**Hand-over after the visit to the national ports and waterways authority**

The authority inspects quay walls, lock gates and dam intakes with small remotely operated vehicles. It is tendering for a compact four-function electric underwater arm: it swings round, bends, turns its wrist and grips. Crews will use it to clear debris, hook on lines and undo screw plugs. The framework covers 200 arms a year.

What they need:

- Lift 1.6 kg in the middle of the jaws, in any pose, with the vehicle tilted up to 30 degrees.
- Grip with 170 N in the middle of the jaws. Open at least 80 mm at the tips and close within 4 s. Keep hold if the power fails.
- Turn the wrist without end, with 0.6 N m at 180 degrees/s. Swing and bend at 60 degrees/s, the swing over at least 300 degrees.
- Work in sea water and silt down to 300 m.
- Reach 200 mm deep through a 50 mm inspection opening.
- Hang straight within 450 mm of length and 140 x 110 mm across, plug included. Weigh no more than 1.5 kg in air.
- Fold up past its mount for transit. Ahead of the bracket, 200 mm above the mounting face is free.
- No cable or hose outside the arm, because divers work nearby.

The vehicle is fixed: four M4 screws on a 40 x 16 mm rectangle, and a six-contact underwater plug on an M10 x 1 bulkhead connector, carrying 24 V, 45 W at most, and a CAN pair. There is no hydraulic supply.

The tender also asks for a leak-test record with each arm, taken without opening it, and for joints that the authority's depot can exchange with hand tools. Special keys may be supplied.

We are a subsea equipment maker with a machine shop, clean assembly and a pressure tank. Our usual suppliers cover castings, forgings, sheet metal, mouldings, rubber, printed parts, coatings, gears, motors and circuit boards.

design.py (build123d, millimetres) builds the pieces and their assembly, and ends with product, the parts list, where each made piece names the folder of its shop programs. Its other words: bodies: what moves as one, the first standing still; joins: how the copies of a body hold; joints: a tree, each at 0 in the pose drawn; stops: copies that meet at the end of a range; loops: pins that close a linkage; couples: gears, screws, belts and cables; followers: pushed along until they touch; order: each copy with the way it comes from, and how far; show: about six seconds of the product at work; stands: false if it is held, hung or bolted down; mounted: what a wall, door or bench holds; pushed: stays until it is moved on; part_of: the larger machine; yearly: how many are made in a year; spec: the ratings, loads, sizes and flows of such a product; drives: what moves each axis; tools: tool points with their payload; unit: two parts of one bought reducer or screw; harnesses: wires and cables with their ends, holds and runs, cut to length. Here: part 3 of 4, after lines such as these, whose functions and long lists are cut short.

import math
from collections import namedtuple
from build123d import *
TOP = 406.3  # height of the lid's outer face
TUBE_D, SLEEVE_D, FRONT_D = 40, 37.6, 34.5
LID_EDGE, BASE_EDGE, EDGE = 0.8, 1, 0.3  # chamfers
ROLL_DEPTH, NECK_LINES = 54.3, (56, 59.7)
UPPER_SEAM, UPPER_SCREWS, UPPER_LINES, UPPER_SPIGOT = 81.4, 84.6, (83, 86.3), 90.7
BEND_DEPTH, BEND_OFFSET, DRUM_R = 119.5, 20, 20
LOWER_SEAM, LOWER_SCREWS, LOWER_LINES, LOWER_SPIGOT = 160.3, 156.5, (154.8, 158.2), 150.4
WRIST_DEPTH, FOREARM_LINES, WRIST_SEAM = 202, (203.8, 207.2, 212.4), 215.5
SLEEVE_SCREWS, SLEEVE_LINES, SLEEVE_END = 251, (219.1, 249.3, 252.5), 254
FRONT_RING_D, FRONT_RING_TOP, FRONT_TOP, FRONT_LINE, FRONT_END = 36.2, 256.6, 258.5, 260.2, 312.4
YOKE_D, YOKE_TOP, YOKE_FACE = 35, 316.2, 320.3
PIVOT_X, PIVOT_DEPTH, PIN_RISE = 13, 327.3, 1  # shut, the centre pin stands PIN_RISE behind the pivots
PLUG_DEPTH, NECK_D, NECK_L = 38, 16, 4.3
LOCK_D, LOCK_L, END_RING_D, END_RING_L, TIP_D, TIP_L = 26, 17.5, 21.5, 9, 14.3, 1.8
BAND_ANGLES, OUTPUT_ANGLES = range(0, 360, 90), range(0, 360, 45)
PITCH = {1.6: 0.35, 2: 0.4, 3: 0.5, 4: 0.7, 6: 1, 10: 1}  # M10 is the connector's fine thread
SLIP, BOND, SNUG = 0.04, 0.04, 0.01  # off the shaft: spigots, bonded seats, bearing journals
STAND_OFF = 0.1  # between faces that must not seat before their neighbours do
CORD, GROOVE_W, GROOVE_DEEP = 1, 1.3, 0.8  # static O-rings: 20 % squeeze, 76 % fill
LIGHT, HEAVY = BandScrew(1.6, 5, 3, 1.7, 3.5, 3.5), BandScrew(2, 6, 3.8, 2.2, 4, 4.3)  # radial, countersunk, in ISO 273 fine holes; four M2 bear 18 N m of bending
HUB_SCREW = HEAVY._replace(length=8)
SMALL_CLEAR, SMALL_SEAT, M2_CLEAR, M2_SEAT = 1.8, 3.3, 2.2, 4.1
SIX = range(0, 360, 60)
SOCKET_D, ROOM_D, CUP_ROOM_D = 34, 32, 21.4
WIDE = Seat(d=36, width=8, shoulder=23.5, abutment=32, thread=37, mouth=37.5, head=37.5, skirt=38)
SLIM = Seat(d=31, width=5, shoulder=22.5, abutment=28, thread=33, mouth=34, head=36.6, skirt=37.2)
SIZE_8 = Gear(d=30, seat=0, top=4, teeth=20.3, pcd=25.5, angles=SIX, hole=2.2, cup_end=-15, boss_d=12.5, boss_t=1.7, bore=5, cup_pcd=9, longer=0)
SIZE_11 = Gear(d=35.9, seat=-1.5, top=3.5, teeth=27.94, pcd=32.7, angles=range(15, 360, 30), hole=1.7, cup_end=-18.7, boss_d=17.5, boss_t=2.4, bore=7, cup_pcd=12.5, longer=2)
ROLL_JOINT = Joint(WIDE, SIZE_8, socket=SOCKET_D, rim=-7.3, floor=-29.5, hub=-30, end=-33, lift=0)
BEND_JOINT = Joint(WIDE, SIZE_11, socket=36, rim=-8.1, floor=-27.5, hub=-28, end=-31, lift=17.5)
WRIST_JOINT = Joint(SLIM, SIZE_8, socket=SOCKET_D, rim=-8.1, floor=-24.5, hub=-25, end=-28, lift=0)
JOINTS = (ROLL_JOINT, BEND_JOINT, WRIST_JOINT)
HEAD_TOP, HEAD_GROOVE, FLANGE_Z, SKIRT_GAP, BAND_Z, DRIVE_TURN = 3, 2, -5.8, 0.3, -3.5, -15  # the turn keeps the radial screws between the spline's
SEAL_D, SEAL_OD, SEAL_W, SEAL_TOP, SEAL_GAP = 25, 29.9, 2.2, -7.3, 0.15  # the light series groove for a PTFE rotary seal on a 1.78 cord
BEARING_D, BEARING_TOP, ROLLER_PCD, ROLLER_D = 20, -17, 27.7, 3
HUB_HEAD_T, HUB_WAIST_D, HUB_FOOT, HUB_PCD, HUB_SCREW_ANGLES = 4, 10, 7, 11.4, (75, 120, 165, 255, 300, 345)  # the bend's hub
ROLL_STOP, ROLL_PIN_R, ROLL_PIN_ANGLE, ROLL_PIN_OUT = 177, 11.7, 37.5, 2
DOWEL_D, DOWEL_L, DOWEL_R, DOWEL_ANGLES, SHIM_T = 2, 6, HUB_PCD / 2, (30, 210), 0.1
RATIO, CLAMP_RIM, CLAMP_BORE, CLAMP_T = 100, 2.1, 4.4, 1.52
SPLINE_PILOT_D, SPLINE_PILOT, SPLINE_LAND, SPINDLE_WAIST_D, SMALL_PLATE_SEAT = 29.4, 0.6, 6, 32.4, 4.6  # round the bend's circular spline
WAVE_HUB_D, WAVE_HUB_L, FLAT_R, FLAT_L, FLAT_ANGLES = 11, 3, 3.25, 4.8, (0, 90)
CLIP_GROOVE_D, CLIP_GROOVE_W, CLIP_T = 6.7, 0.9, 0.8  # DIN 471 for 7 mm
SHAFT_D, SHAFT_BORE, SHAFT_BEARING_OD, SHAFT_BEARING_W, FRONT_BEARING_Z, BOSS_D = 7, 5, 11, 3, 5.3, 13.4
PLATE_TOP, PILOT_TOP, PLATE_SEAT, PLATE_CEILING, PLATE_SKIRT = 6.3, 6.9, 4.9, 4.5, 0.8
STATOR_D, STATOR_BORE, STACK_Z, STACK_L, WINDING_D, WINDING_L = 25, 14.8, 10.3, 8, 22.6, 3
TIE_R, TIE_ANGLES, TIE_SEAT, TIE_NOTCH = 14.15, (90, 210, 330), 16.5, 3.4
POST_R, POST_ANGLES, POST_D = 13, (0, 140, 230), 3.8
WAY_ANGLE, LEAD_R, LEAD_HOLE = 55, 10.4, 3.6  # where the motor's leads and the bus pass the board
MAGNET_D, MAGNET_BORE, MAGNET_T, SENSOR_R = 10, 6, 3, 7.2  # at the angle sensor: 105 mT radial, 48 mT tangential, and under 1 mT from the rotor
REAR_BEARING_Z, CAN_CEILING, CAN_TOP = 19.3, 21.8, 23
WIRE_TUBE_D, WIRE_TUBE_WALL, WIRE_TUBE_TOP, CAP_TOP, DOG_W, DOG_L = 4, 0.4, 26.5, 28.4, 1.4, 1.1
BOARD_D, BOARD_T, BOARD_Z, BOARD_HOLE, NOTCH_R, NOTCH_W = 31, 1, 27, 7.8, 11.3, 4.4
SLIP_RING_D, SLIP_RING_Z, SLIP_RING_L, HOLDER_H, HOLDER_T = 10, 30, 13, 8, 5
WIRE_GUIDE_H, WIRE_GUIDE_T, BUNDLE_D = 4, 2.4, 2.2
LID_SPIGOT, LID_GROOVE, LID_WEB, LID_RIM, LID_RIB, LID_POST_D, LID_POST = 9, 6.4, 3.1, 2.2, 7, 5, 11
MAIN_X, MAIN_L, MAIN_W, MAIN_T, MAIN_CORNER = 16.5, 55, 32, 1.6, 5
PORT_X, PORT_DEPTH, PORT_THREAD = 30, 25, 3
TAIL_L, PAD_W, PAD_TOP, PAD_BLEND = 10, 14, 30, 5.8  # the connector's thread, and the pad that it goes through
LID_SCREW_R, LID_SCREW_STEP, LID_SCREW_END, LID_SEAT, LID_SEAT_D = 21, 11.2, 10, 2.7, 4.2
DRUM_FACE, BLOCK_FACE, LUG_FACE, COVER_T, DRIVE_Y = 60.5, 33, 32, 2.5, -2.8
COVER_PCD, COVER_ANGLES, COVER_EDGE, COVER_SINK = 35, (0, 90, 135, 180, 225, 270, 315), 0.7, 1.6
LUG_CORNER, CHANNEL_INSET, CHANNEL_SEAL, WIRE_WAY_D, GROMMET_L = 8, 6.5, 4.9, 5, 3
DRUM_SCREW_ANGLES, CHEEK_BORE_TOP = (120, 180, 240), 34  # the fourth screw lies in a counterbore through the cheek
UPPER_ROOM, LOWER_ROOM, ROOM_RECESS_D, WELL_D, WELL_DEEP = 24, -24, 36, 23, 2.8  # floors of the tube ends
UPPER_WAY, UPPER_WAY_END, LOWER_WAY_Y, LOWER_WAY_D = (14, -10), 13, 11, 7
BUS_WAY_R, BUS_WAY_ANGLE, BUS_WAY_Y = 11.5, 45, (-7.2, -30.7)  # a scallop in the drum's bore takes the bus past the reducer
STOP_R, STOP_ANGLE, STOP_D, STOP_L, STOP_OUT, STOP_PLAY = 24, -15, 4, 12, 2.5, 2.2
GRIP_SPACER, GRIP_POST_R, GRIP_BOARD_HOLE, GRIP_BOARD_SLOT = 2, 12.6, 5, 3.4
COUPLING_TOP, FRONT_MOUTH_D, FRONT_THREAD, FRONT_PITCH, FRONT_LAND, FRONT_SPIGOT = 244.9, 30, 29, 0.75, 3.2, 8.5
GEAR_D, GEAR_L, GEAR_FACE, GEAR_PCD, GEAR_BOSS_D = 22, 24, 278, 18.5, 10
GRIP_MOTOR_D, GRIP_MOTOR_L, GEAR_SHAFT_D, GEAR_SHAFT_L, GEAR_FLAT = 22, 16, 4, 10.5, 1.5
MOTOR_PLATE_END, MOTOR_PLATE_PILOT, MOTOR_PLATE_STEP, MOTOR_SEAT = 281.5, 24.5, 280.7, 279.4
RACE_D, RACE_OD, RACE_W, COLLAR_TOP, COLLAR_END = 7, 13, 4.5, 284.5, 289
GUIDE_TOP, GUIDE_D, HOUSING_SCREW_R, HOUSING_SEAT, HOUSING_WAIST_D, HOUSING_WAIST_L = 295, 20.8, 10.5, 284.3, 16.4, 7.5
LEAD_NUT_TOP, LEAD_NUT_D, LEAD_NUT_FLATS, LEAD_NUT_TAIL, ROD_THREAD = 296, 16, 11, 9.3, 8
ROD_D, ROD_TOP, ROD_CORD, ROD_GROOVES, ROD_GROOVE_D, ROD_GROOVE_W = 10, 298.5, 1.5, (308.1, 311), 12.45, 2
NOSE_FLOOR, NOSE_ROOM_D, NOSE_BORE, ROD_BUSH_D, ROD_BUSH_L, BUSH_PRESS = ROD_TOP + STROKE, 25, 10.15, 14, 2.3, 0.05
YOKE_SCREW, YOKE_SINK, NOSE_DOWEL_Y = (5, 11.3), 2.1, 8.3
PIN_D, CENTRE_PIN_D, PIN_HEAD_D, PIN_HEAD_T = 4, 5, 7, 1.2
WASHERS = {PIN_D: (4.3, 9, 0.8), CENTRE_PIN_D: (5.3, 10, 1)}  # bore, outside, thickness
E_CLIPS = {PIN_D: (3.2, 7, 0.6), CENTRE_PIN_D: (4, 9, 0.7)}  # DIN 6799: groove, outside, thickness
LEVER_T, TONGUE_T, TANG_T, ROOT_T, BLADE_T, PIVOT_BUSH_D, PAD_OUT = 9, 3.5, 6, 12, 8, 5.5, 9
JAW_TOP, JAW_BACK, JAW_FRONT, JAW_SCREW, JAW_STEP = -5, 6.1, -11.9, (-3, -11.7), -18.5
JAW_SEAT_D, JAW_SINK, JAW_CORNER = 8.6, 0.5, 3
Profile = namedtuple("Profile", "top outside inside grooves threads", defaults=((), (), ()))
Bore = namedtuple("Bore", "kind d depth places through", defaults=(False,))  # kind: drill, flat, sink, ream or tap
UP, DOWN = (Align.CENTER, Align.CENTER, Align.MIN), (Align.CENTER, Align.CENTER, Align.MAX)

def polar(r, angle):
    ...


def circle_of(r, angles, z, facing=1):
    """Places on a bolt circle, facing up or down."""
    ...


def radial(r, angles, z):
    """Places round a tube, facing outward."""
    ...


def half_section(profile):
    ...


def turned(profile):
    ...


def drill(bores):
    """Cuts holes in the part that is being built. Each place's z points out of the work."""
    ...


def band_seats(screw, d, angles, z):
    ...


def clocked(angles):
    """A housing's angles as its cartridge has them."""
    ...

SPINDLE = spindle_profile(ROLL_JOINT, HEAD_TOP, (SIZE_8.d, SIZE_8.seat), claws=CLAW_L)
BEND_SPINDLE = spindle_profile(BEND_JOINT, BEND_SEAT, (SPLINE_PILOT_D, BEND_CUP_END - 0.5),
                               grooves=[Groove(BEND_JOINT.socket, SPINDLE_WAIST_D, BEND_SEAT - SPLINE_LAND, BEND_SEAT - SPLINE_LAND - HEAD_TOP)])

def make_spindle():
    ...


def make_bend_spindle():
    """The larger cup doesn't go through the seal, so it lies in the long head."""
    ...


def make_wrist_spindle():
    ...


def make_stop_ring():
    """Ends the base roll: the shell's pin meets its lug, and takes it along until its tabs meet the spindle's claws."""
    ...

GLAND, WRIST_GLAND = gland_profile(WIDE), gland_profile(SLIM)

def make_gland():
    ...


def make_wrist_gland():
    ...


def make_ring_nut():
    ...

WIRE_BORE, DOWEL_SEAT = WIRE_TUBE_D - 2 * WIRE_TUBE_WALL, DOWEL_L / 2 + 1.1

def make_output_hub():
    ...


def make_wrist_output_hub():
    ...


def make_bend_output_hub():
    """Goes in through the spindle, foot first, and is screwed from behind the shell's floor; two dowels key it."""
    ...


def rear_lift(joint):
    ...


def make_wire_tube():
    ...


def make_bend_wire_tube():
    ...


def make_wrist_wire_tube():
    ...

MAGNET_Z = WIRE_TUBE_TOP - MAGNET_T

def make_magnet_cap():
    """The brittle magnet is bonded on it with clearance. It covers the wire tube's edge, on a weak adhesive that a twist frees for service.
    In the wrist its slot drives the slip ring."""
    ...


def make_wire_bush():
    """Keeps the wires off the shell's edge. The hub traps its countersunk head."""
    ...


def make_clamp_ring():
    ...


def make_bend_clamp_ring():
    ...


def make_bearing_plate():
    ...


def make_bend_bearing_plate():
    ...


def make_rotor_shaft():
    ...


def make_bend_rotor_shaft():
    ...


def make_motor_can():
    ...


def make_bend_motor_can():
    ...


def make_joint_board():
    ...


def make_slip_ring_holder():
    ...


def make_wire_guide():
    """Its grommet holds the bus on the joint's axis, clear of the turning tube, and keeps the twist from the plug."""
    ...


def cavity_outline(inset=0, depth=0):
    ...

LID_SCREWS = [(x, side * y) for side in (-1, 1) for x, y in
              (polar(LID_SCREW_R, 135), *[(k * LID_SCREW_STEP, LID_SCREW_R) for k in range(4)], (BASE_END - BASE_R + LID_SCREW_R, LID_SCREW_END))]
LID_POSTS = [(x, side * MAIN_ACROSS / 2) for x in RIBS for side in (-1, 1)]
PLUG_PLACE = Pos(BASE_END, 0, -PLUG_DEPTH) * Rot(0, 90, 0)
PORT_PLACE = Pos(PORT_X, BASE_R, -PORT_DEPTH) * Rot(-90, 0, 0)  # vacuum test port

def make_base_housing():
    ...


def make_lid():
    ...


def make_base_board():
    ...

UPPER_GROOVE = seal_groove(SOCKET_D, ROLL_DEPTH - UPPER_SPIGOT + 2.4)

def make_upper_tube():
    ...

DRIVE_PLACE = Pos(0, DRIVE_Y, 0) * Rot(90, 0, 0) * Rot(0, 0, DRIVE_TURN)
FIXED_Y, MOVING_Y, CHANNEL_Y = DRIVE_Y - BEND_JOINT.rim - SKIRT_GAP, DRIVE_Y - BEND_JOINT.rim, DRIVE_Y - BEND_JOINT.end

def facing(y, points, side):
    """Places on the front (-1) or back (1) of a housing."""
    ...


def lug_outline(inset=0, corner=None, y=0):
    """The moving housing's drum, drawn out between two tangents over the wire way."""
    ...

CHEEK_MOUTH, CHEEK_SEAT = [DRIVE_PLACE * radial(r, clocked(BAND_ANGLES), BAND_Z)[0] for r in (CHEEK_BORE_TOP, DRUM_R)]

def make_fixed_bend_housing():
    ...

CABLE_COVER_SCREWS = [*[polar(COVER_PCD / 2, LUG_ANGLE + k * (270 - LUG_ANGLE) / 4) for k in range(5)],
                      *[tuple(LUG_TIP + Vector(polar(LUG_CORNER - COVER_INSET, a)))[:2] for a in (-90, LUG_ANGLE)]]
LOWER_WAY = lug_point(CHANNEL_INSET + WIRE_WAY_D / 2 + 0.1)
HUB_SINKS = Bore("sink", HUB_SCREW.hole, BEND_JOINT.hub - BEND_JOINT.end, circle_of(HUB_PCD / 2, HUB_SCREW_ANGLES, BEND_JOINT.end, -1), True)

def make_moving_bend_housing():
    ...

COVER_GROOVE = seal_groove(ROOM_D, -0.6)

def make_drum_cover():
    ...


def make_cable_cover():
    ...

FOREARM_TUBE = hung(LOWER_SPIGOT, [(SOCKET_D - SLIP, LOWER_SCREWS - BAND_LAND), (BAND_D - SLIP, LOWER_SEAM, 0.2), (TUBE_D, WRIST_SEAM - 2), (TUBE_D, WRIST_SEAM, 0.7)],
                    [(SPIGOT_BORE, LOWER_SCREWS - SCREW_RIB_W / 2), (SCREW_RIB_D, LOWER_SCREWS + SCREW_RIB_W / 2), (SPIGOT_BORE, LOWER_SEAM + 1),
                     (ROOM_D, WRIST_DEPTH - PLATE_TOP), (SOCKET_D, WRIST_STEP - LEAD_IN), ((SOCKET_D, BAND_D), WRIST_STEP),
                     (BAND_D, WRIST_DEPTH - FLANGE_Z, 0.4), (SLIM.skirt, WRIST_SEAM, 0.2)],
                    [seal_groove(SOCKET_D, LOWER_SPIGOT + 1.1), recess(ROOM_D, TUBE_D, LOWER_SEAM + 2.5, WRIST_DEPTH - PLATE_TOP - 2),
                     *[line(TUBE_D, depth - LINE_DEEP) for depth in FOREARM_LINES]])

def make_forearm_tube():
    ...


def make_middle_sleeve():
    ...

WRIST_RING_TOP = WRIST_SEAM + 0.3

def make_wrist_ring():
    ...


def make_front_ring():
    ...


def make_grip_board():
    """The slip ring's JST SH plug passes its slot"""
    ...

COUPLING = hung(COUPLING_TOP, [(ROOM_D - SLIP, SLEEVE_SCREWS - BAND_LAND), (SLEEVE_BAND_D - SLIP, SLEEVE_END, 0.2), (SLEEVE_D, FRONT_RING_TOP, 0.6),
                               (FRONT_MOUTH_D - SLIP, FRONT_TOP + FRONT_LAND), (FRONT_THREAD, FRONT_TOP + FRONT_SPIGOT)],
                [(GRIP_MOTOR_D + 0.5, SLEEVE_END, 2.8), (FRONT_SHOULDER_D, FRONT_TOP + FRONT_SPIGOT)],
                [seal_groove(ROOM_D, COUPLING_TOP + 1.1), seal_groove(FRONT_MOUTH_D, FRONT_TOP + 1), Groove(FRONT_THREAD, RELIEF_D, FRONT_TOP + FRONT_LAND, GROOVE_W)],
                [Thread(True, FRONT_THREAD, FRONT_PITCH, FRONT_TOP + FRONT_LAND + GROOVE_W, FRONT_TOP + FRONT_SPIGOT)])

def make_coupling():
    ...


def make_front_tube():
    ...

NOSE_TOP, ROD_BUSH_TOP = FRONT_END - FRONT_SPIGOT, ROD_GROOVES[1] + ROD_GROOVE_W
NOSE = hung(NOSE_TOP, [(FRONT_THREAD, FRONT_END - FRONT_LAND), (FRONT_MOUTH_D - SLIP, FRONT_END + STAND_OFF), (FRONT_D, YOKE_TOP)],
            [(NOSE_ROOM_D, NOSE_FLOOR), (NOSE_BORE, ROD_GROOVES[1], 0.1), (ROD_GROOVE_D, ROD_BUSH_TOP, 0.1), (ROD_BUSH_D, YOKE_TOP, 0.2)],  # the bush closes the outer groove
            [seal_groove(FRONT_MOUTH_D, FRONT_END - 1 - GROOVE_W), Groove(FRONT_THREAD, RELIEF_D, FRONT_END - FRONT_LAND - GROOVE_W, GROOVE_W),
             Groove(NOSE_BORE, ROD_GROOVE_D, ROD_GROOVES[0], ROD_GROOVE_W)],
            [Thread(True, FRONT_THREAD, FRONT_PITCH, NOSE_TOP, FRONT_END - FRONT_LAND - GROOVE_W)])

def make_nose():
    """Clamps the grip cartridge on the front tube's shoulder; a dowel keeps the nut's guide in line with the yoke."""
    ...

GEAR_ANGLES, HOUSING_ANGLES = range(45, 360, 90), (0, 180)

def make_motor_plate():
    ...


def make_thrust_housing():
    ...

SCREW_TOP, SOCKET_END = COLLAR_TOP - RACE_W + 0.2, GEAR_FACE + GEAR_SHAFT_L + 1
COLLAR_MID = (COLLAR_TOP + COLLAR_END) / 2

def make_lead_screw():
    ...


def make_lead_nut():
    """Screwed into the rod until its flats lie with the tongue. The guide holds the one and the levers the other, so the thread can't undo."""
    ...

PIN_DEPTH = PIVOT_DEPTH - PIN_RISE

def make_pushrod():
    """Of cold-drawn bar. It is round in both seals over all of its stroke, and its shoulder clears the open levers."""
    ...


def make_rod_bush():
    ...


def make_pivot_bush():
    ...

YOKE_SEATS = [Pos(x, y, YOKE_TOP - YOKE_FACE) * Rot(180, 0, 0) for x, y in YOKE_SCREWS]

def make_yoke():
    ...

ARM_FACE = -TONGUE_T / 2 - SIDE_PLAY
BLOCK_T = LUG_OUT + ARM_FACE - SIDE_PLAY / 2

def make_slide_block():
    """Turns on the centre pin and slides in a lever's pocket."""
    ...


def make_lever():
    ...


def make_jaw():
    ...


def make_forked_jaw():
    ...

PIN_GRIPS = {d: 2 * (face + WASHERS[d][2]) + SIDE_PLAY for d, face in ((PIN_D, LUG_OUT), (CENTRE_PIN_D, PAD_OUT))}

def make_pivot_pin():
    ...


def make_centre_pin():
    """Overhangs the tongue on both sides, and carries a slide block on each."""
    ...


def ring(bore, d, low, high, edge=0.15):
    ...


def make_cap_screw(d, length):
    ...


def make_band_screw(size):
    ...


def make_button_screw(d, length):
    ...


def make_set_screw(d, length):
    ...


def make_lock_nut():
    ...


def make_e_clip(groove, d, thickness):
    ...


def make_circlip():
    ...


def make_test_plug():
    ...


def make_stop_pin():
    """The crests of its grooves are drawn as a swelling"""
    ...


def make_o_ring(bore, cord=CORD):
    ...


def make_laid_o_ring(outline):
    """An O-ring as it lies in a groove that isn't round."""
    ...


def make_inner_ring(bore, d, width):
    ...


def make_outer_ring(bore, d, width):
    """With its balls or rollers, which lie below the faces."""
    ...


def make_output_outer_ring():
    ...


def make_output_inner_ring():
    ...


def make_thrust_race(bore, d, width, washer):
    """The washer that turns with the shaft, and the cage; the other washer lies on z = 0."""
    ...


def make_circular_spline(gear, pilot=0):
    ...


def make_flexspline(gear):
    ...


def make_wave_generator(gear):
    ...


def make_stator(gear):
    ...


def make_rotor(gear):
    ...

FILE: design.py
def make_friction_shim(gear):
    with BuildPart() as shim:
        add(ring(gear.bore + 0.2, gear.boss_d, gear.cup_end - SHIM_T, gear.cup_end, 0))
        with PolarLocations(gear.cup_pcd / 2, len(SIX)):
            Hole(M2_CLEAR / 2)
    return shim.part


def make_slip_ring_body():
    return turned(Profile(SLIP_RING_Z + SLIP_RING_L, [(SLIP_RING_D, SLIP_RING_Z)], [(0, SLIP_RING_Z + 9), (5.1, SLIP_RING_Z, 0)]))


SLIP_NOSE = CAP_TOP - 3


def make_slip_ring_rotor():
    with BuildPart() as rotor:
        revolve(half_section(Profile(SLIP_RING_Z + 8.95, [(5, CAP_TOP + STAND_OFF, 0), (WIRE_BORE - 0.3, SLIP_NOSE, 0.2)])), Axis.Z)
        with BuildSketch(Plane.XY.offset(CAP_TOP + STAND_OFF)):  # its driving blade
            Circle(2.45)
            Rectangle(MAGNET_BORE, DOG_W - 0.1, mode=Mode.INTERSECT)
        extrude(amount=STAND_OFF - DOG_L)
    return rotor.part


def make_gearmotor():
    with BuildPart() as motor:
        revolve(half_section(Profile(GEAR_L + GRIP_MOTOR_L, [(GRIP_MOTOR_D - 0.2, GEAR_L), (GEAR_D, 0), (GEAR_BOSS_D - 0.02, -1.5)], [(0, 4), (GEAR_SHAFT_D + 0.1, -1.5, 0)])), Axis.Z)
        drill([Bore("flat", 2, 4.5, circle_of(GEAR_PCD / 2, GEAR_ANGLES, 0, -1))])
    return motor.part


def make_gearmotor_shaft():
    with BuildPart() as shaft:
        revolve(half_section(Profile(3.95, [(GEAR_SHAFT_D - SNUG, -GEAR_SHAFT_L)])), Axis.Z)
        with Locations((GEAR_FLAT + 1, 0, -GEAR_SHAFT_L)):
            Box(2, GEAR_SHAFT_D, 7, align=UP, mode=Mode.SUBTRACT)
    return shaft.part


def make_bulkhead():
    with BuildPart() as body:
        revolve(half_section(Profile(NECK_L + 10, [(14, NECK_L), (NECK_D, 0, 0.2), (10, -TAIL_L, 0.5)])), Axis.Z)
        add(ring(11.7, 14.3, 0, GROOVE_DEEP, 0), mode=Mode.SUBTRACT)
    return body.part


def make_locking_sleeve():
    with BuildPart() as sleeve:
        add(ring(14, LOCK_D, NECK_L, NECK_L + LOCK_L, EDGE))
        with PolarLocations(LOCK_D / 2 + 0.3, 18):
            Cylinder(1.3, 2 * (NECK_L + LOCK_L), mode=Mode.SUBTRACT)
    return sleeve.part


END_RING_TOP = NECK_L + LOCK_L + END_RING_L


def make_end_ring():
    with BuildPart() as end:
        add(ring(12, END_RING_D, NECK_L + LOCK_L, END_RING_TOP, EDGE))
        with PolarLocations(END_RING_D / 2, 44):
            Box(0.7, 0.7, 2 * END_RING_TOP, rotation=(0, 0, 45), mode=Mode.SUBTRACT)
    return end.part


def make_plug_insert():
    return turned(Profile(END_RING_TOP + TIP_L, [(TIP_D, END_RING_TOP), (12, NECK_L + 10)]))


# ---------------------------------------------------------------- places

def at(depth, x=0):
    return Pos(x, 0, TOP - depth)


FLIP, FACE_FRONT = Rot(180, 0, 0), Rot(90, 0, 0)
ELBOW = at(BEND_DEPTH, -BEND_OFFSET)
DRIVES = ROLL, BEND, WRIST = at(ROLL_DEPTH) * Rot(0, 0, DRIVE_TURN), ELBOW * DRIVE_PLACE, at(WRIST_DEPTH) * Rot(0, 0, DRIVE_TURN)
MOTORS, SPLINES, REARS, NUTS, HUBS, FLOORS = zip(*[  # levels on each joint's axis
    [drive * Pos(0, 0, z) for z in (joint.lift, joint.lift + joint.gear.seat, rear_lift(joint), BEARING_TOP - joint.seat.width, joint.hub, joint.end)]
    for drive, joint in zip(DRIVES, JOINTS)])
SMALL_MOTORS, BEND_MOTOR = MOTORS[::2], MOTORS[1]
PLUG, PORT = at(0) * PLUG_PLACE, at(0) * PORT_PLACE
MAIN_BOARD, GRIP_BOARD = at(LID_POST, MAIN_X) * FLIP, FLOORS[2] * Pos(0, 0, -GRIP_SPACER) * FLIP
FRONT_COVER = ELBOW * Pos(0, -DRUM_FACE, 0) * FACE_FRONT
JAWS = [Rot(0, 0, turn) * at(PIVOT_DEPTH, PIVOT_X) * FACE_FRONT for turn in (0, 180)]
CENTRE = at(PIN_DEPTH) * FACE_FRONT
PIVOTS = [at(PIVOT_DEPTH, x) * FACE_FRONT for x in (PIVOT_X, -PIVOT_X)]
RACES = [at(COLLAR_TOP - RACE_W) * FLIP, at(COLLAR_END + RACE_W)]
GUIDES = [rear * Pos(0, 0, BOARD_Z + BOARD_T) for rear in REARS[:2]]
GROMMETS = [ELBOW * Pos(*UPPER_WAY, UPPER_ROOM), ELBOW * facing(CHANNEL_Y - GROMMET_L, [LOWER_WAY], 1)[0], *[guide * Pos(0, 0, WIRE_GUIDE_H) for guide in GUIDES]]


def on(frames, *places):
    """The same places in each of the frames; a number is a height on its axis."""
    return [frame * (p if isinstance(p, Location) else Pos(0, 0, p)) for frame in frames for p in places]


def cup_screws(gear):
    return circle_of(gear.cup_pcd / 2, SIX, gear.cup_end + gear.boss_t + CLAMP_T)


def washer_seats(d):
    return [side * Pos(0, 0, PIN_GRIPS[d] / 2 - WASHERS[d][2]) for side in (Pos(), FLIP)]


def clip_seat(d):
    return Pos(0, 0, -PIN_GRIPS[d] / 2 - E_CLIPS[d][2] - 0.02) * Rot(0, 0, 90)


def spot(place, x=0, y=0, z=0):
    return [round(v, 3) for v in (place * Pos(x, y, z)).position]


def way(place, x=0, y=0, z=0):
    return [round(v, 4) for v in (place * Pos(x, y, z)).position - place.position]


def in_groove(groove):
    return Pos(0, 0, groove.top - groove.width / 2)


SHAFT_BEARINGS = [place for motor, joint in zip(MOTORS, JOINTS) for place in on([motor], FRONT_BEARING_Z, REAR_BEARING_Z + joint.gear.longer)]

SPINDLE_SCREWS = [[drive * p for p in band_seats(HEAVY, TUBE_D, clocked(angles), BAND_Z)] for drive, angles in zip(DRIVES, (BAND_ANGLES, DRUM_SCREW_ANGLES, BAND_ANGLES))]

if __name__ == "__main__":
    light_screw, heavy_screw, small_screw, tie_screw = make_band_screw(LIGHT), make_band_screw(HEAVY), make_cap_screw(1.6, 4), make_cap_screw(1.6, 12)
    m2 = {length: make_cap_screw(2, length) for length in (5, 6, 8, 16, 22)}
    dowel = turned(Profile(DOWEL_L, [(DOWEL_D, 0, 0.15)]))
    washers = {d: ring(bore, outside, 0, thickness, 0) for d, (bore, outside, thickness) in WASHERS.items()}
    spigot_o_ring, room_o_ring = make_o_ring(SOCKET_D - 2 * CORD), make_o_ring(ROOM_D - 2 * CORD)

    def each(places, piece):
        return [place * piece for place in places]

    assembly = Compound(children=[
        at(0) * make_base_housing(),  # Base housing-1
        at(0) * make_lid(),  # Lid-1
        at(LID_GROOVE + GROOVE_W / 2) * make_laid_o_ring(cavity_outline(CORD / 2)),  # Lid O-ring-1
        *each([Pos(x, y) * at(LID_SEAT) for x, y in LID_SCREWS], m2[6]),  # Lid screw
        MAIN_BOARD * make_base_board(),  # Base board-1
        *each([Pos(x, y) * at(LID_POST + MAIN_T) * FLIP for x, y in LID_POSTS], m2[5]),  # Base board screw
        PLUG * make_bulkhead(),  # Bulkhead connector-1
        PLUG * Pos(0, 0, CORD / 2) * make_o_ring(12),  # Connector O-ring-1
        PLUG * make_locking_sleeve(),  # Locking sleeve-1
        PLUG * make_end_ring(),  # End ring-1
        PLUG * make_plug_insert(),  # Plug insert-1
        PORT * make_test_plug(),  # Test plug-1
        PORT * Pos(0, 0, -CORD / 2) * make_o_ring(PORT_THREAD),  # Test plug O-ring-1
        ROLL * make_upper_tube(),  # Upper tube-1
        *each([ROLL * in_groove(UPPER_GROOVE), at(LOWER_SPIGOT) * in_groove(FOREARM_TUBE.grooves[0])], spigot_o_ring),  # Tube O-ring
        *each(band_seats(LIGHT, TUBE_D, OUTPUT_ANGLES, TOP - UPPER_SCREWS), light_screw),  # Upper band screw
        ROLL * Pos(0, 0, ROLL_JOINT.floor) * make_stop_ring(),  # Stop ring-1
        ROLL * Pos(*polar(ROLL_PIN_R, ROLL_PIN_ANGLE), ROLL_JOINT.floor + ROLL_PIN_OUT - DOWEL_L) * dowel,  # Stop dowel-1
        ELBOW * make_fixed_bend_housing(),  # Fixed bend housing-1
        ELBOW * facing(FIXED_Y + STOP_OUT, [polar(STOP_R, STOP_ANGLE)], -1)[0] * make_stop_pin(),  # Stop pin-1
        *each(GROMMETS, ring(BUNDLE_D, WIRE_WAY_D + 0.5, -GROMMET_L, 0, EDGE)),  # Wire grommet
        FRONT_COVER * make_drum_cover(),  # Drum cover-1
        FRONT_COVER * in_groove(COVER_GROOVE) * room_o_ring,  # Drum cover O-ring-1
        *each([FRONT_COVER * p for p in circle_of(COVER_PCD / 2, COVER_ANGLES, COVER_T - COVER_SINK)], small_screw),  # Drum cover screw
        ELBOW * make_moving_bend_housing(),  # Moving bend housing-1
        ELBOW * Pos(0, LUG_FACE, 0) * make_cable_cover(),  # Cable cover-1
        ELBOW * Pos(0, LUG_FACE - CORD / 2, 0) * make_laid_o_ring(lug_outline(CHANNEL_SEAL)),  # Cable cover O-ring-1
        *each([ELBOW * p for p in facing(LUG_FACE + COVER_T - COVER_SINK, CABLE_COVER_SCREWS, 1)], small_screw),  # Cable cover screw
        at(LOWER_SPIGOT) * make_forearm_tube(),  # Forearm tube-1
        *each(band_seats(HEAVY, TUBE_D, BAND_ANGLES, TOP - LOWER_SCREWS), heavy_screw),  # Lower band screw
        WRIST * make_middle_sleeve(),  # Middle sleeve-1
        at(WRIST_RING_TOP) * make_wrist_ring(),  # Wrist ring-1

        ROLL * make_spindle(),  # Spindle-1
        BEND * make_bend_spindle(),  # Bend spindle-1
        WRIST * make_wrist_spindle(),  # Wrist spindle-1
        *each(on([ROLL, WRIST], in_groove(SPINDLE.grooves[0])), spigot_o_ring),  # Spindle O-ring
        BEND * in_groove(BEND_SPINDLE.grooves[0]) * make_o_ring(BEND_JOINT.socket - 2 * CORD),  # Bend spindle O-ring-1
        *each(sum(SPINDLE_SCREWS, []), heavy_screw),  # Spindle screw
        ELBOW * CHEEK_SEAT * m2[5],  # Cheek screw-1
        *each([ROLL, BEND], make_gland()),  # Gland
        WRIST * make_wrist_gland(),  # Wrist gland-1
        *each(on([ROLL, BEND], in_groove(GLAND.grooves[0])), make_o_ring(WIDE.mouth - 2 * CORD)),  # Gland O-ring
        WRIST * in_groove(WRIST_GLAND.grooves[0]) * spigot_o_ring,  # Wrist gland O-ring-1
        *each(on(DRIVES, SEAL_TOP - SEAL_W), ring(SEAL_D - 0.2, SEAL_OD + 0.2, STAND_OFF, SEAL_W - STAND_OFF, 0.5)),  # Rotary seal
        *each(NUTS[:2], make_output_inner_ring()),  # Output bearing inner ring
        *each(NUTS[:2], make_output_outer_ring()),  # Output bearing outer ring
        NUTS[2] * make_inner_ring(BEARING_D, SLIM.d, SLIM.width),  # Wrist output bearing inner ring-1
        NUTS[2] * make_outer_ring(BEARING_D, SLIM.d, SLIM.width),  # Wrist output bearing outer ring-1
        *each(NUTS, make_ring_nut()),  # Ring nut
        ROLL * make_output_hub(),  # Output hub-1
        BEND * make_bend_output_hub(),  # Bend output hub-1
        WRIST * make_wrist_output_hub(),  # Wrist output hub-1
        *each(on(FLOORS, *circle_of(DOWEL_R, DOWEL_ANGLES, 0)), dowel),  # Hub dowel
        *each(on(on([BEND], *HUB_SINKS.places), (HUB_SCREW.head - HUB_SCREW.sink) / 2), make_band_screw(HUB_SCREW)),  # Hub screw
        ROLL * make_wire_tube(),  # Wire tube-1
        BEND * make_bend_wire_tube(),  # Bend wire tube-1
        WRIST * make_wrist_wire_tube(),  # Wrist wire tube-1
        *each(HUBS, make_wire_bush()),  # Wire bush
        *each(SMALL_MOTORS, make_friction_shim(SIZE_8)),  # Friction shim
        BEND_MOTOR * make_friction_shim(SIZE_11),  # Bend friction shim-1
        *each(SMALL_MOTORS, make_flexspline(SIZE_8)),  # Flexspline
        BEND_MOTOR * make_flexspline(SIZE_11),  # Bend flexspline-1
        *each(on(SMALL_MOTORS, SIZE_8.cup_end + SIZE_8.boss_t), make_clamp_ring()),  # Clamp ring
        BEND_MOTOR * Pos(0, 0, SIZE_11.cup_end + SIZE_11.boss_t) * make_bend_clamp_ring(),  # Bend clamp ring-1
        *each(on([ROLL], *cup_screws(SIZE_8)), m2[22]),  # Output screw
        *each(on([BEND_MOTOR], *cup_screws(SIZE_11)), m2[8]),  # Bend output screw
        *each(on([WRIST], *cup_screws(SIZE_8)), m2[16]),  # Wrist output screw
        *each(SMALL_MOTORS, make_circular_spline(SIZE_8)),  # Circular spline
        BEND_MOTOR * make_circular_spline(SIZE_11, SPLINE_PILOT),  # Bend circular spline-1
        *each(SMALL_MOTORS, make_wave_generator(SIZE_8)),  # Wave generator
        BEND_MOTOR * make_wave_generator(SIZE_11),  # Bend wave generator-1
        *each(on(SPLINES, *radial(FLAT_R + 2, FLAT_ANGLES, -WAVE_HUB_L / 2)), make_set_screw(2, 2)),  # Wave generator set screw
        *each(on(SPLINES, -WAVE_HUB_L - CLIP_T - SLIP / 2), make_circlip()),  # Shaft circlip
        *each(SMALL_MOTORS, make_bearing_plate()),  # Bearing plate
        BEND_MOTOR * make_bend_bearing_plate(),  # Bend bearing plate-1
        *each(on(SMALL_MOTORS, *circle_of(SIZE_8.pcd / 2, SIZE_8.angles, PLATE_SEAT)), m2[8]),  # Spline screw
        *each(on([BEND_MOTOR], *circle_of(SIZE_11.pcd / 2, SIZE_11.angles, SMALL_PLATE_SEAT)), make_cap_screw(1.6, 10)),  # Bend spline screw
        *each(SMALL_MOTORS, make_rotor_shaft()),  # Rotor shaft
        BEND_MOTOR * make_bend_rotor_shaft(),  # Bend rotor shaft-1
        *each(SHAFT_BEARINGS, make_inner_ring(SHAFT_D, SHAFT_BEARING_OD, SHAFT_BEARING_W)),  # Shaft bearing inner ring
        *each(SHAFT_BEARINGS, make_outer_ring(SHAFT_D, SHAFT_BEARING_OD, SHAFT_BEARING_W)),  # Shaft bearing outer ring
        ROLL * make_rotor(SIZE_8),  # Rotor-1
        WRIST * make_rotor(SIZE_8),  # Wrist rotor-1
        BEND_MOTOR * make_rotor(SIZE_11),  # Bend rotor-1
        ROLL * make_stator(SIZE_8),  # Stator-1
        WRIST * make_stator(SIZE_8),  # Wrist stator-1
        BEND_MOTOR * make_stator(SIZE_11),  # Bend stator-1
        *each(SMALL_MOTORS, make_motor_can()),  # Motor can
        BEND_MOTOR * make_bend_motor_can(),  # Bend motor can-1
        *each(on(MOTORS, *circle_of(TIE_R, TIE_ANGLES, TIE_SEAT)), tie_screw),  # Can screw
        *each(REARS, make_magnet_cap()),  # Magnet cap
        *each(on(REARS, MAGNET_Z), ring(MAGNET_BORE, MAGNET_D, 0, MAGNET_T, 0.2)),  # Output magnet
        *each(on(REARS, BOARD_Z), make_joint_board()),  # Joint board
        *each(GUIDES, make_wire_guide()),  # Wire guide
        *each([guide * p for guide in GUIDES for p in circle_of(POST_R, POST_ANGLES, WIRE_GUIDE_H)], make_cap_screw(1.6, 8)),  # Board screw
        WRIST * Pos(0, 0, BOARD_Z + BOARD_T) * make_slip_ring_holder(),  # Slip ring holder-1
        *each([WRIST * p for p in circle_of(POST_R, POST_ANGLES, BOARD_Z + BOARD_T + HOLDER_H)], tie_screw),  # Holder screw
        WRIST * make_slip_ring_body(),  # Slip ring body-1
        WRIST * make_slip_ring_rotor(),  # Slip ring rotor-1

        GRIP_BOARD * make_grip_board(),  # Grip board-1
        *each([GRIP_BOARD * p for p in circle_of(GRIP_POST_R, POST_ANGLES, -GRIP_SPACER)], ring(M2_CLEAR, 4, 0, GRIP_SPACER, 0)),  # Board spacer
        *each([GRIP_BOARD * p for p in circle_of(GRIP_POST_R, POST_ANGLES, BOARD_T)], m2[6]),  # Grip board screw
        at(COUPLING_TOP) * make_coupling(),  # Coupling-1
        at(COUPLING_TOP) * in_groove(COUPLING.grooves[0]) * room_o_ring,  # Coupling O-ring-1
        *each(band_seats(LIGHT, SLEEVE_D, BAND_ANGLES, TOP - SLEEVE_SCREWS), light_screw),  # Sleeve band screw
        at(FRONT_RING_TOP) * make_front_ring(),  # Front ring-1
        at(FRONT_TOP) * make_front_tube(),  # Front tube-1
        *each([at(COUPLING_TOP) * in_groove(COUPLING.grooves[1]), at(NOSE_TOP) * in_groove(NOSE.grooves[0])], make_o_ring(FRONT_MOUTH_D - 2 * CORD)),  # Front O-ring
        at(NOSE_TOP) * make_nose(),  # Nose-1
        at(NOSE_FLOOR + DOWEL_L / 2) * Pos(0, NOSE_DOWEL_Y) * dowel,  # Nose dowel-1
        at(GEAR_FACE) * make_gearmotor(),  # Grip gearmotor-1
        at(GEAR_FACE) * make_gearmotor_shaft(),  # Gearmotor shaft-1
        at(GEAR_FACE) * make_motor_plate(),  # Motor plate-1
        *each(circle_of(GEAR_PCD / 2, GEAR_ANGLES, TOP - MOTOR_SEAT, -1), m2[5]),  # Gearmotor screw
        at(MOTOR_PLATE_STEP) * make_thrust_housing(),  # Thrust housing-1
        *each(circle_of(HOUSING_SCREW_R, HOUSING_ANGLES, TOP - HOUSING_SEAT, -1), m2[6]),  # Thrust housing screw
        *each(RACES, ring(RACE_D + 0.2, RACE_OD, 0, 1.28, 0.2)),  # Ball thrust washer
        *each(RACES, make_thrust_race(RACE_D, RACE_OD, RACE_W, 1.3)),  # Ball thrust bearing
        at(SCREW_TOP) * make_lead_screw(),  # Lead screw-1
        radial(GEAR_FLAT + 4, [0], TOP - COLLAR_MID)[0] * make_set_screw(3, 4),  # Collar set screw-1
        at(LEAD_NUT_TOP) * make_lead_nut(),  # Lead nut-1
        at(ROD_TOP) * make_pushrod(),  # Pushrod-1
        *each([at(depth + ROD_GROOVE_W / 2) for depth in ROD_GROOVES], make_o_ring(ROD_D, ROD_CORD)),  # Rod O-ring
        at(ROD_BUSH_TOP) * make_rod_bush(),  # Rod bush-1

        at(YOKE_TOP) * make_yoke(),  # Yoke-1
        *each([at(YOKE_TOP - YOKE_SINK) * p for p in YOKE_SEATS], m2[5]),  # Yoke screw
        *each(JAWS, make_lever()),  # Lever
        *each(JAWS, make_pivot_bush()),  # Pivot bush
        *each([jaw * Pos(-PIVOT_X, PIN_RISE, ARM_FACE - BLOCK_T) for jaw in JAWS], make_slide_block()),  # Slide block
        JAWS[0] * make_jaw(),  # Jaw-1
        JAWS[1] * make_forked_jaw(),  # Forked jaw-1
        *each([jaw * Pos(*JAW_SCREW) * side * Pos(0, 0, ROOT_T / 2 - JAW_SINK) for jaw, side in zip(JAWS, (FLIP, Pos()))], make_button_screw(4, 16)),  # Jaw screw
        *each([jaw * Pos(*JAW_SCREW) * side * Pos(0, 0, ROOT_T / 2 - JAW_SINK) for jaw, side in zip(JAWS, (Pos(), FLIP))], make_lock_nut()),  # Jaw nut
        *each(on(PIVOTS, PIN_GRIPS[PIN_D] / 2), make_pivot_pin()),  # Pivot pin
        *each(on(PIVOTS, *washer_seats(PIN_D)), washers[PIN_D]),  # Pin washer
        *each(on(PIVOTS, clip_seat(PIN_D)), make_e_clip(*E_CLIPS[PIN_D])),  # E-clip
        CENTRE * Pos(0, 0, PIN_GRIPS[CENTRE_PIN_D] / 2) * make_centre_pin(),  # Centre pin-1
        *each(on([CENTRE], *washer_seats(CENTRE_PIN_D)), washers[CENTRE_PIN_D]),  # Centre washer
        CENTRE * clip_seat(CENTRE_PIN_D) * make_e_clip(*E_CLIPS[CENTRE_PIN_D]),  # Centre E-clip-1
    ])


# ---------------------------------------------------------------- wiring

# Rails
#   VIN   10 to 32 V, 2 A and 45 W at most, from the vehicle, which also is the stop switch: harness Inlet, then 3 A fuse, diode and clamp on the base board
#   +24V  under the 1.87 A that all four drives would take at their rated output, from the base board's regulator (below 24 V it follows VIN).
#         A shunt at the inlet measures VIN, so that the base board slows the joints before it passes 45 W, and a 2 A fuse guards this rail. It goes from board to board with the CAN pair, on two
#         1 A contacts and two wires for each pole, by Base bus, Upper arm bus, Forearm bus and the slip ring's leads
#   +3V3  0.5 A, from a regulator on each board
# Loads
#   roll motor                  0.9 A without end, 0.98 A at the reducer's limit; 7.5 W at rated output. Each motor has the 3.8 A bridge of its own board
#   bend motor                  0.72 A without end, 0.98 A peak; 15.5 W
#   wrist motor                 0.27 A, 0.44 A peak; 5 W. Each joint motor's own leads bring its phases and three Hall sensors to one 1 A plug
#   grip gearmotor              0.7 A at most; 16.8 W, and its three Hall sensors: the grip board, by Grip motor leads
#   encoders and leak sensor    lie on the boards, and need no cable
# With its bridge off or the supply cut, a joint's board shorts the windings: the payload sinks at some 60 degrees a second, and doesn't fall.
# In the wire tubes the six wires lie loose between two grommets and twist by 3000 degrees a metre at most: a shear of 0.13 % in their 0.05 mm strands.
# There the steel tube screens the CAN pair from the motor.
WIRE, SENSOR_WIRE = "AWG28 PTFE flex", "AWG32 PTFE flex"
BUS = (("+24V", "red", 0.5), ("+24V", "orange", 0.5), ("GND", "black", 0.5), ("GND", "blue", 0.5), ("CANH", "yellow", 0), ("CANL", "green", 0))
MOTOR_WIRES = (("U", "brown"), ("V", "orange"), ("W", "yellow"), ("+3V3", "red"), ("GND", "black"), ("HALL_A", "green"), ("HALL_B", "blue"), ("HALL_C", "grey"))
LOOP_TOP, SLACK_R, GRIP_LEAD_R, GRIP_LEAD_ANGLE = BOARD_Z + 10, 14.6, 8, 195


def socket(board, ref, **more):
    return {"board": board, "ref": ref, **more}


def leads(copy, place, out, count, r):
    return {"on": copy, "by": "lead", "at": spot(place), "out": way(place, z=out),
            "pins": {str(k + 1): spot(place, *polar(r, 360 * k / count)) for k in range(count)}}


def grommet(k, **more):
    return {"by": f"Wire grommet-{k + 1}", "at": spot(GROMMETS[k], z=-GROMMET_L / 2), "along": way(GROMMETS[k], z=-1), **more}


def through(place, *points):
    return [spot(place, *p) for p in points]


def bus_wires(amps, source="+24V"):
    return [[source if net == "+24V" else net, f"a.{n}", f"b.{n}", f"{WIRE} {colour}", share * amps or 0.05] for n, (net, colour, share) in enumerate(BUS, 1)]


def motor_wires(amps):
    return [[net, f"a.{n}", f"b.{n}", f"{WIRE if n < 4 else SENSOR_WIRE} {colour}", amps if n < 4 else 0.02] for n, (net, colour) in enumerate(MOTOR_WIRES, 1)]


def motor_leads(k, name, stator, holder, amps):
    start = REARS[k] * Pos(*polar(LEAD_R, WAY_ANGLE), STACK_Z + STACK_L + WINDING_L)
    return {"name": f"{name} motor leads", "after": holder,
            "ends": {"a": leads(stator, start, 1, 8, 0.95), "b": socket(f"Joint board-{k + 1}", "J3", fitted_in_place=True)},
            "runs": [["a", 38, *through(REARS[k], (*polar(LEAD_R, WAY_ANGLE), BOARD_Z + 2), (9, 2, LOOP_TOP - 2), (5, -5, LOOP_TOP)), "b"]], "wires": motor_wires(amps)}


HARNESSES = [
    motor_leads(0, "Roll", "Stator-1", "Wire guide-1", 0.9), motor_leads(1, "Bend", "Bend stator-1", "Wire guide-2", 0.72),
    motor_leads(2, "Wrist", "Wrist stator-1", "Slip ring holder-1", 0.27),
    {"name": "Inlet", "after": "@drum cover",
     "ends": {"a": leads("Bulkhead connector-1", PLUG * Pos(0, 0, -TAIL_L), -1, 6, 1.1), "b": socket("Base board-1", "J1", fitted_in_place=True)},
     "runs": [["a", 74, *through(at(0), (29, -9, -40), (21, 0, -40), (28, 12, -39), (36, 8, -33), (32, 0, -28)), "b"]],
     "wires": [[net, f"a.{n}", f"b.{n}", f"AWG24 PTFE {colour}", amps] for n, (net, colour, amps) in enumerate(
         (("VIN", "red", 1), ("VIN", "orange", 1), ("GND", "black", 1), ("GND", "blue", 1), ("CANH", "yellow", 0.05), ("CANL", "green", 0.05)), 1)]},
    {"name": "Base bus", "after": "@drum cover", "ends": {"a": socket("Base board-1", "J2", keyed="wired pin to pin, so either end fits"), "b": socket("Joint board-1", "J1")},
     "runs": [{"via": ["a", 62, *through(at(0), (20, 6, -24), (21, -7, -24), (14, -10, -20), (8, -2, -17.5), (4, 6, -17)), "b"], "cover": "twisted"}],
     "wires": bus_wires(1.87, "BUS>+24V")},
    # Both are threaded while their way is open: down the straight wire tube, then into the next housing before that is closed.
    {"name": "Upper arm bus", "after": "@base roll",
     "ends": {"a": socket("Joint board-1", "J2"), "b": socket("Joint board-2", "J1", fitted_in_place=True)},
     "holds": {"axis": grommet(2), "way": grommet(0, after="@fixed housing")},
     "runs": [["a", 20, *through(ROLL, (-5, 0, LOOP_TOP)), "axis", 85, *through(ROLL, (0, 0, 0), (0, 0, ROLL_JOINT.end)), "way", 96,
               *through(BEND, *[(*polar(19.7, BUS_WAY_ANGLE - DRIVE_TURN), z) for z in (12, 21)]),
               *through(REARS[1], *[(*polar(16, a), z) for a, z in ((10, 9), (-20, 15), (10, 21))], (*polar(SLACK_R, WAY_ANGLE), BOARD_Z + 2), (3, 11, LOOP_TOP)), "b"]],
     "wires": bus_wires(1.55)},

    {"name": "Forearm bus", "after": "@bend",
     "ends": {"a": socket("Joint board-2", "J2"), "b": socket("Joint board-3", "J1", fitted_in_place=True)},
     "holds": {"axis": grommet(3), "way": grommet(1)},
     "runs": [["a", 20, *through(REARS[1], (-5, 0, LOOP_TOP)), "axis", 115, *through(BEND, (0, 0, 0), (0, 0, BEND_JOINT.hub)),
               spot(ELBOW, LOWER_WAY[0] / 2, CHANNEL_Y + 2, LOWER_WAY[1] / 2), "way"],
              # Drawn out, it ends 50 beyond the forearm tube, where the wrist is plugged in; it then coils in the housing's tube end.
              {"via": ["way", 143, spot(ELBOW, LOWER_WAY[0], LOWER_WAY_Y, LOWER_ROOM),
                       *through(at(0), *[(*polar(12, 30 - 60 * k), -146 - 0.8 * k) for k in range(7)], (4, 6, -156), (2, 9, -162)), "b"], "cover": "twisted"}],
     "wires": bus_wires(1)},
    {"name": "Slip ring stator leads", "after": "Slip ring body-1",
     "ends": {"a": socket("Joint board-3", "J2"), "b": leads("Slip ring body-1", WRIST * Pos(0, 0, SLIP_RING_Z + SLIP_RING_L), 1, 6, 0.8)},
     "runs": [["a", 26, *through(WRIST, (-9, 0, 42), (-4.5, 0, 47.5)), "b"]], "wires": bus_wires(0.75)},
    # These end 40 outside the sleeve, where their plug is pinned. It goes through the grip board's slot, and is plugged before the board is lowered.
    # The slack lies round the motor.
    {"name": "Slip ring rotor leads", "after": "Board spacer-1",
     "ends": {"a": leads("Slip ring rotor-1", WRIST * Pos(0, 0, SLIP_NOSE), -1, 6, 0.8), "b": socket("Grip board-1", "J1", fitted_in_place=True)},
     "runs": [["a", 118, *through(WRIST, (0, 0, 0), (0, 0, WRIST_JOINT.end)),
               *through(GRIP_BOARD, (-6, -1, 3.5), (*polar(13, 205), 5.5), *[(*polar(SLACK_R, a), 10) for a in range(240, 360, 35)], (12, 6, 5)), "b"]],
     "wires": bus_wires(0.75)},
    # They leave the motor's rear face, so the coupling slides on over them and their plug.
    {"name": "Grip motor leads", "after": "Board spacer-1",
     "ends": {"a": socket("Grip board-1", "J2"), "b": leads("Grip gearmotor-1", at(GEAR_FACE - GEAR_L - GRIP_MOTOR_L) * Pos(*polar(GRIP_LEAD_R, GRIP_LEAD_ANGLE)), 1, 8, 0.95)},
     "runs": [["a", 68, *through(GRIP_BOARD, (12, -6, 5), *[(*polar(SLACK_R, a), 10) for a in range(20, 140, 35)], (-12, 7, 4.5)), "b"]],
     "wires": motor_wires(0.7)},
]

# ---------------------------------------------------------------- product

ALUMINIUM, STAINLESS, BLACK = "aluminium 6061-T6", "stainless steel 316", "black anodised"
TITANIUM = "titanium grade 5"  # for the levers, whose offset arms twist as well as bend; a black PVD coat keeps them from galling
# Circular spline and flexspline are the catalogue's. The wave generator is a special order: bored 7 in place of 3, with its hub inside the cup.
REDUCER = "strain wave reducer, cup component set 8 with hollow wave generator, 100 to 1, 2.4 N m at 2000 rpm, 3 N m at 1000 rpm, 4.8 N m peak"
# For the bend its circular spline is a special order too: 35.9 across in place of 40, with a pilot on each face and twelve holes.
BEND_REDUCER = "strain wave reducer, cup component set 11 with hollow wave generator, 100 to 1, 5 N m at 2000 rpm, 6.3 N m at 1000 rpm, 11 N m peak"
MOTOR = "frameless torque motor 25 x 8, bore 9, Hall sensors, 24 V, 0.063 N m at 0.9 A, 0.2 N m peak"
LONG_MOTOR = "frameless torque motor 25 x 10, bore 9, Hall sensors, 24 V, 0.079 N m at 0.72 A, 0.25 N m peak"
# The wrist's winding is a special order: at 3000 rpm its back-EMF takes 16.5 V in place of 22.
WRIST_MOTOR = "frameless torque motor 25 x 8, bore 9, Hall sensors, wound with a quarter fewer turns, 24 V, 0.063 N m at 1.2 A, 0.2 N m peak"
GEARMOTOR = "brushless planetary gear motor 22 mm with Hall sensors and rear leads, 24 V 0.7 A, 44 to 1, 150 rpm, 0.7 N m, 1.1 N m peak"
SLIP_RING = "capsule slip ring 10 x 13 with a driving blade, 6 ways, 2 A"
# Beside the sea's 1.5 kN at 300 m, the bearing of base roll and bend takes 33 N m: 110 N across the tool point, or the payload seven times over.
OUTPUT_BEARING = "crossed roller bearing 20 x 36 x 8, split outer ring, 3.1 kN"
WRIST_BEARING = "crossed roller bearing RAU2005, 20 x 31 x 5, 1.4 kN static"  # the largest that the middle sleeve takes; it has half the lever
SHAFT_BEARING, BALL_THRUST = "sealed miniature ball bearing MR117, 7 x 11 x 3", "thrust ball bearing F7-13M, 7 x 13 x 4.5"
BEARING_PLASTIC = "phenolic laminate"
CABLE_PLUG = "underwater blanking plug with locking sleeve, 6 contacts"  # the vehicle's lead takes its place
X, Y, Z = Vector(1, 0, 0), Vector(0, 1, 0), Vector(0, 0, 1)
DRIVE_AXES = (Z, -Y, Z)


def made(name, material=ALUMINIUM, finish=BLACK, threads=(), place=Location()):
    listed = [{"male": t.male, "d": t.d, "pitch": t.pitch, "from": spot(place, z=t.top), "to": spot(place, z=t.end)} for t in threads]
    return {name: {"folder": name.lower().replace(" ", "_"), "material": material, "finish": finish, **({"threads": listed} if listed else {})}}


def unit(name, material, finish, grams, **more):
    return {"bought": name, "material": material, "finish": finish, "grams": grams, **more}


def fastener(size, finish="stainless steel"):
    return {"bought": size, "material": STAINLESS, "finish": finish}


def o_ring(size):
    return {"bought": f"ORING {size}", "material": "rubber NBR", "finish": "black rubber"}


def tapped(d, depth, places):
    return [{"male": False, "d": d, "pitch": PITCH[d], "from": spot(p), "to": spot(p, z=-depth)} for p in places]


def some(name, count, k=0):
    """The k-th set of so many copies."""
    return [f"{name}-{k * count + n + 1}" for n in range(count)]


# Pieces that the bend or the wrist has in a size or winding of its own; the others are the base roll's.
OWN = {"Roll": (),
       "Bend": ("Spindle", "Spindle O-ring", "Output hub", "Wire tube", "Friction shim", "Flexspline", "Clamp ring", "Output screw", "Circular spline",
                "Wave generator", "Bearing plate", "Spline screw", "Rotor shaft", "Rotor", "Stator", "Motor can"),
       "Wrist": ("Spindle", "Gland", "Gland O-ring", "Output bearing inner ring", "Output bearing outer ring", "Output hub", "Wire tube", "Output screw",
                 "Rotor", "Stator")}


def copies_in(k, name, count=1):
    """The copies of a piece in the k-th joint."""
    pieces = [f"{joint} {name[0].lower()}{name[1:]}" if name in own else name for joint, own in OWN.items()]
    return some(pieces[k], count, pieces[:k].count(pieces[k]))


def of_drive(k, *names):
    return [c for name in names for c in (copies_in(k, *name) if isinstance(name, tuple) else copies_in(k, name))]


def spindle_screws(k):
    return some("Spindle screw", sum(map(len, SPINDLE_SCREWS[:k + 1])))[-len(SPINDLE_SCREWS[k]):]


def fixed_side(k):
    return spindle_screws(k) + of_drive(k, "Spindle", "Spindle O-ring", "Output bearing inner ring", "Ring nut", "Circular spline", "Bearing plate",
                                        ("Spline screw", len(JOINTS[k].gear.angles)), ("Shaft bearing outer ring", 2), "Stator", "Motor can", ("Can screw", 3), "Joint board")


def output_side(k):
    return of_drive(k, "Gland", "Gland O-ring", "Rotary seal", "Output bearing outer ring", "Output hub", ("Hub dowel", 2),
                    "Wire tube", "Wire bush", "Friction shim", "Flexspline", "Clamp ring", ("Output screw", 6), "Magnet cap", "Output magnet")


def rotor_side(k):
    return of_drive(k, "Rotor shaft", "Rotor", "Wave generator", ("Wave generator set screw", 2), "Shaft circlip", ("Shaft bearing inner ring", 2))


def put(copies, origin=None, travel=40, **more):
    step = {"put": [copies] if isinstance(copies, str) else copies, **more}
    return step if origin is None else {**step, "from": list(origin), "travel": travel}


def put_radial(names, places):
    return [put(name, way(place, z=1), 12) for name, place in zip(names, places)]


def drive_steps(k, name, shell, last, hub_screws=()):
    """One rotary joint, built on its turning shell. A hub that is screwed from behind goes in after the spindle."""
    up = DRIVE_AXES[k]

    def fit(piece, *more, count=1):
        return put(copies_in(k, piece, count), *more)

    def rings(i):
        return [f"Shaft bearing inner ring-{2 * k + i}", f"Shaft bearing outer ring-{2 * k + i}"]
    hub, spindle = put(f"@{name} hub", up, 60), put(f"@{name} spindle", up, 60)
    return [
        {"group": f"{name} gland", "steps": [fit("Gland"), fit("Rotary seal", up), fit("Gland O-ring", -up)]},
        {"group": f"{name} spindle", "steps": [
            fit("Spindle"), fit("Spindle O-ring", up), put(f"@{name} gland", -up),
            put(of_drive(k, "Output bearing inner ring", "Output bearing outer ring"), -up), fit("Ring nut", -up)]},
        {"group": f"{name} plate", "steps": [fit("Bearing plate"), put(rings(1), up)]},
        {"group": f"{name} rotor", "steps": [
            fit("Rotor shaft"), fit("Rotor", up), put(f"@{name} plate", -up),
            fit("Wave generator", -up), *put_radial(some("Wave generator set screw", 2, k), [DRIVES[k] * p for p in radial(1, FLAT_ANGLES, 0)]),
            fit("Shaft circlip", -up)]},
        {"group": f"{name} stator", "steps": [fit("Motor can"), put(rings(2), -up), fit("Stator", -up)]},
        {"group": f"{name} hub", "steps": [fit("Output hub"), fit("Wire tube", up)]},
        {"group": f"{name} magnet", "steps": [fit("Magnet cap"), fit("Output magnet", -up)]},
        {"group": name, "steps": [
            *shell, fit("Hub dowel", up, count=2), fit("Wire bush", up), *([spindle, hub, put(hub_screws, -up)] if hub_screws else [hub, spindle]),
            fit("Friction shim", up, 60), fit("Flexspline", up, 60), fit("Clamp ring", up, 60), fit("Output screw", up, 70, count=6), fit("Circular spline", up),
            put(f"@{name} rotor", up), fit("Spline screw", up, count=len(JOINTS[k].gear.angles)), put(f"@{name} stator", up), fit("Can screw", up, count=3),
            put(f"@{name} magnet", up), fit("Joint board", up), *[put(copies, up) for copies in last]]},
    ]


JAW_COPIES, SIDES = ("Jaw-1", "Forked jaw-1"), ("right", "left")
PIN_WASHERS = some("Pin washer", 4) + some("Centre washer", 2)
ORDER = [
    *drive_steps(0, "base roll", [put("Upper tube-1"), put("Tube O-ring-1", -Z), put("Stop dowel-1", Z), put("Stop ring-1", Z)],
                 ["Wire guide-1", some("Board screw", 3), "Wire grommet-3"]),
    *drive_steps(1, "bend", [put("Moving bend housing-1"), put("Wire grommet-2", Y)], ["Wire guide-2", some("Board screw", 3, 1), "Wire grommet-4"],
                 some("Hub screw", len(HUB_SCREW_ANGLES))),
    *drive_steps(2, "wrist", [put("Middle sleeve-1"), put("Wrist ring-1", Z)],
                 ["Slip ring holder-1", some("Holder screw", 3), ["Slip ring body-1", "Slip ring rotor-1"]]),
    {"group": "rod", "steps": [put("Pushrod-1"), put("Lead nut-1", Z)]},
    {"group": "nose", "steps": [put("Nose-1"), put("Nose dowel-1", Z), put("Rod O-ring-1", Z), put("Rod O-ring-2", -Z), put("Rod bush-1", -Z), put("Front O-ring-2", Z)]},
    {"group": "grip cartridge", "steps": [
        put(["Grip gearmotor-1", "Gearmotor shaft-1"]), put("Motor plate-1", -Z), put(some("Gearmotor screw", 4), -Z),
        put(["Ball thrust washer-1", "Ball thrust bearing-1"], -Z), put("Lead screw-1", -Z), put("Collar set screw-1", X),
        put(["Ball thrust washer-2", "Ball thrust bearing-2"], -Z), put("Thrust housing-1", -Z), put(some("Thrust housing screw", 2), -Z), put("@rod", -Z), put("@nose", -Z)]},
    {"group": "coupling", "steps": [put("Coupling-1"), put("Front ring-1", -Z), put("Front O-ring-1", -Z), put("Coupling O-ring-1", Z)]},
    *[{"group": f"lever {n}", "steps": [put(f"Lever-{n}"), put(f"Pivot bush-{n}", Y), put(jaw, -Z), put(f"Jaw screw-{n}", Y), put(f"Jaw nut-{n}", -Y), put(f"Slide block-{n}", inner)]}
      for n, jaw, inner in zip((1, 2), JAW_COPIES, (-Y, Y))],
    {"group": "jaws", "steps": [put("@lever 1"), put("@lever 2", -X)]},
    {"group": "gripper", "steps": [
        put("Front tube-1"), put("@grip cartridge", -Z, 90), put("@coupling", Z), put("Yoke-1", -Z), put(some("Yoke screw", 4), -Z),
        put("@jaws", -Z), put(PIN_WASHERS[::2], -Y), put([*some("Pivot pin", 2), "Centre pin-1"], -Y),
        put(PIN_WASHERS[1::2], Y), put(some("E-clip", 2), path=[[0, 0, -4.9], [0, 20, 0]]), put("Centre E-clip-1", path=[[0, 0, -6.5], [0, 20, 0]])]},
    {"group": "fixed housing", "steps": [put("Fixed bend housing-1"), put("Stop pin-1", Y), put("Wire grommet-1", Z)]},
    {"group": "forearm tube", "steps": [put("Forearm tube-1"), put("Tube O-ring-2", Z)]},
    {"group": "drum cover", "steps": [put("Drum cover-1"), put("Drum cover O-ring-1", Y)]},
    {"group": "connector", "steps": [put("Bulkhead connector-1"), put("Connector O-ring-1", -X)]},
    {"group": "lid", "steps": [put("Lid-1"), put("Lid O-ring-1", -Z), put("Base board-1", -Z), put(some("Base board screw", 4), -Z)]},
    put("Base housing-1"), put("@connector", X),
    put("@base roll", -Z, 60), *put_radial(spindle_screws(0), SPINDLE_SCREWS[0]),
    put("@fixed housing", -Z), *put_radial(some("Upper band screw", 8), radial(1, OUTPUT_ANGLES, 0)),
    put("@bend", Y, 90), *put_radial(spindle_screws(1), SPINDLE_SCREWS[1]), put("Cheek screw-1", X),
    put("@forearm tube", -Z), *put_radial(some("Lower band screw", 4), radial(1, BAND_ANGLES, 0)),
    put("@wrist", -Z, 70), *put_radial(spindle_screws(2), SPINDLE_SCREWS[2]),
    put(some("Board spacer", 3), -Z), put("Grip board-1", -Z), put(some("Grip board screw", 3), -Z),
    put("@gripper", -Z), *put_radial(some("Sleeve band screw", 4), radial(1, BAND_ANGLES, 0)),
    put("Cable cover O-ring-1", Y), put("Cable cover-1", Y), put(some("Cable cover screw", len(CABLE_COVER_SCREWS)), Y),
    put("@drum cover", -Y), put(some("Drum cover screw", len(COVER_ANGLES)), -Y),
    put("@lid", Z), put(some("Lid screw", len(LID_SCREWS)), Z),
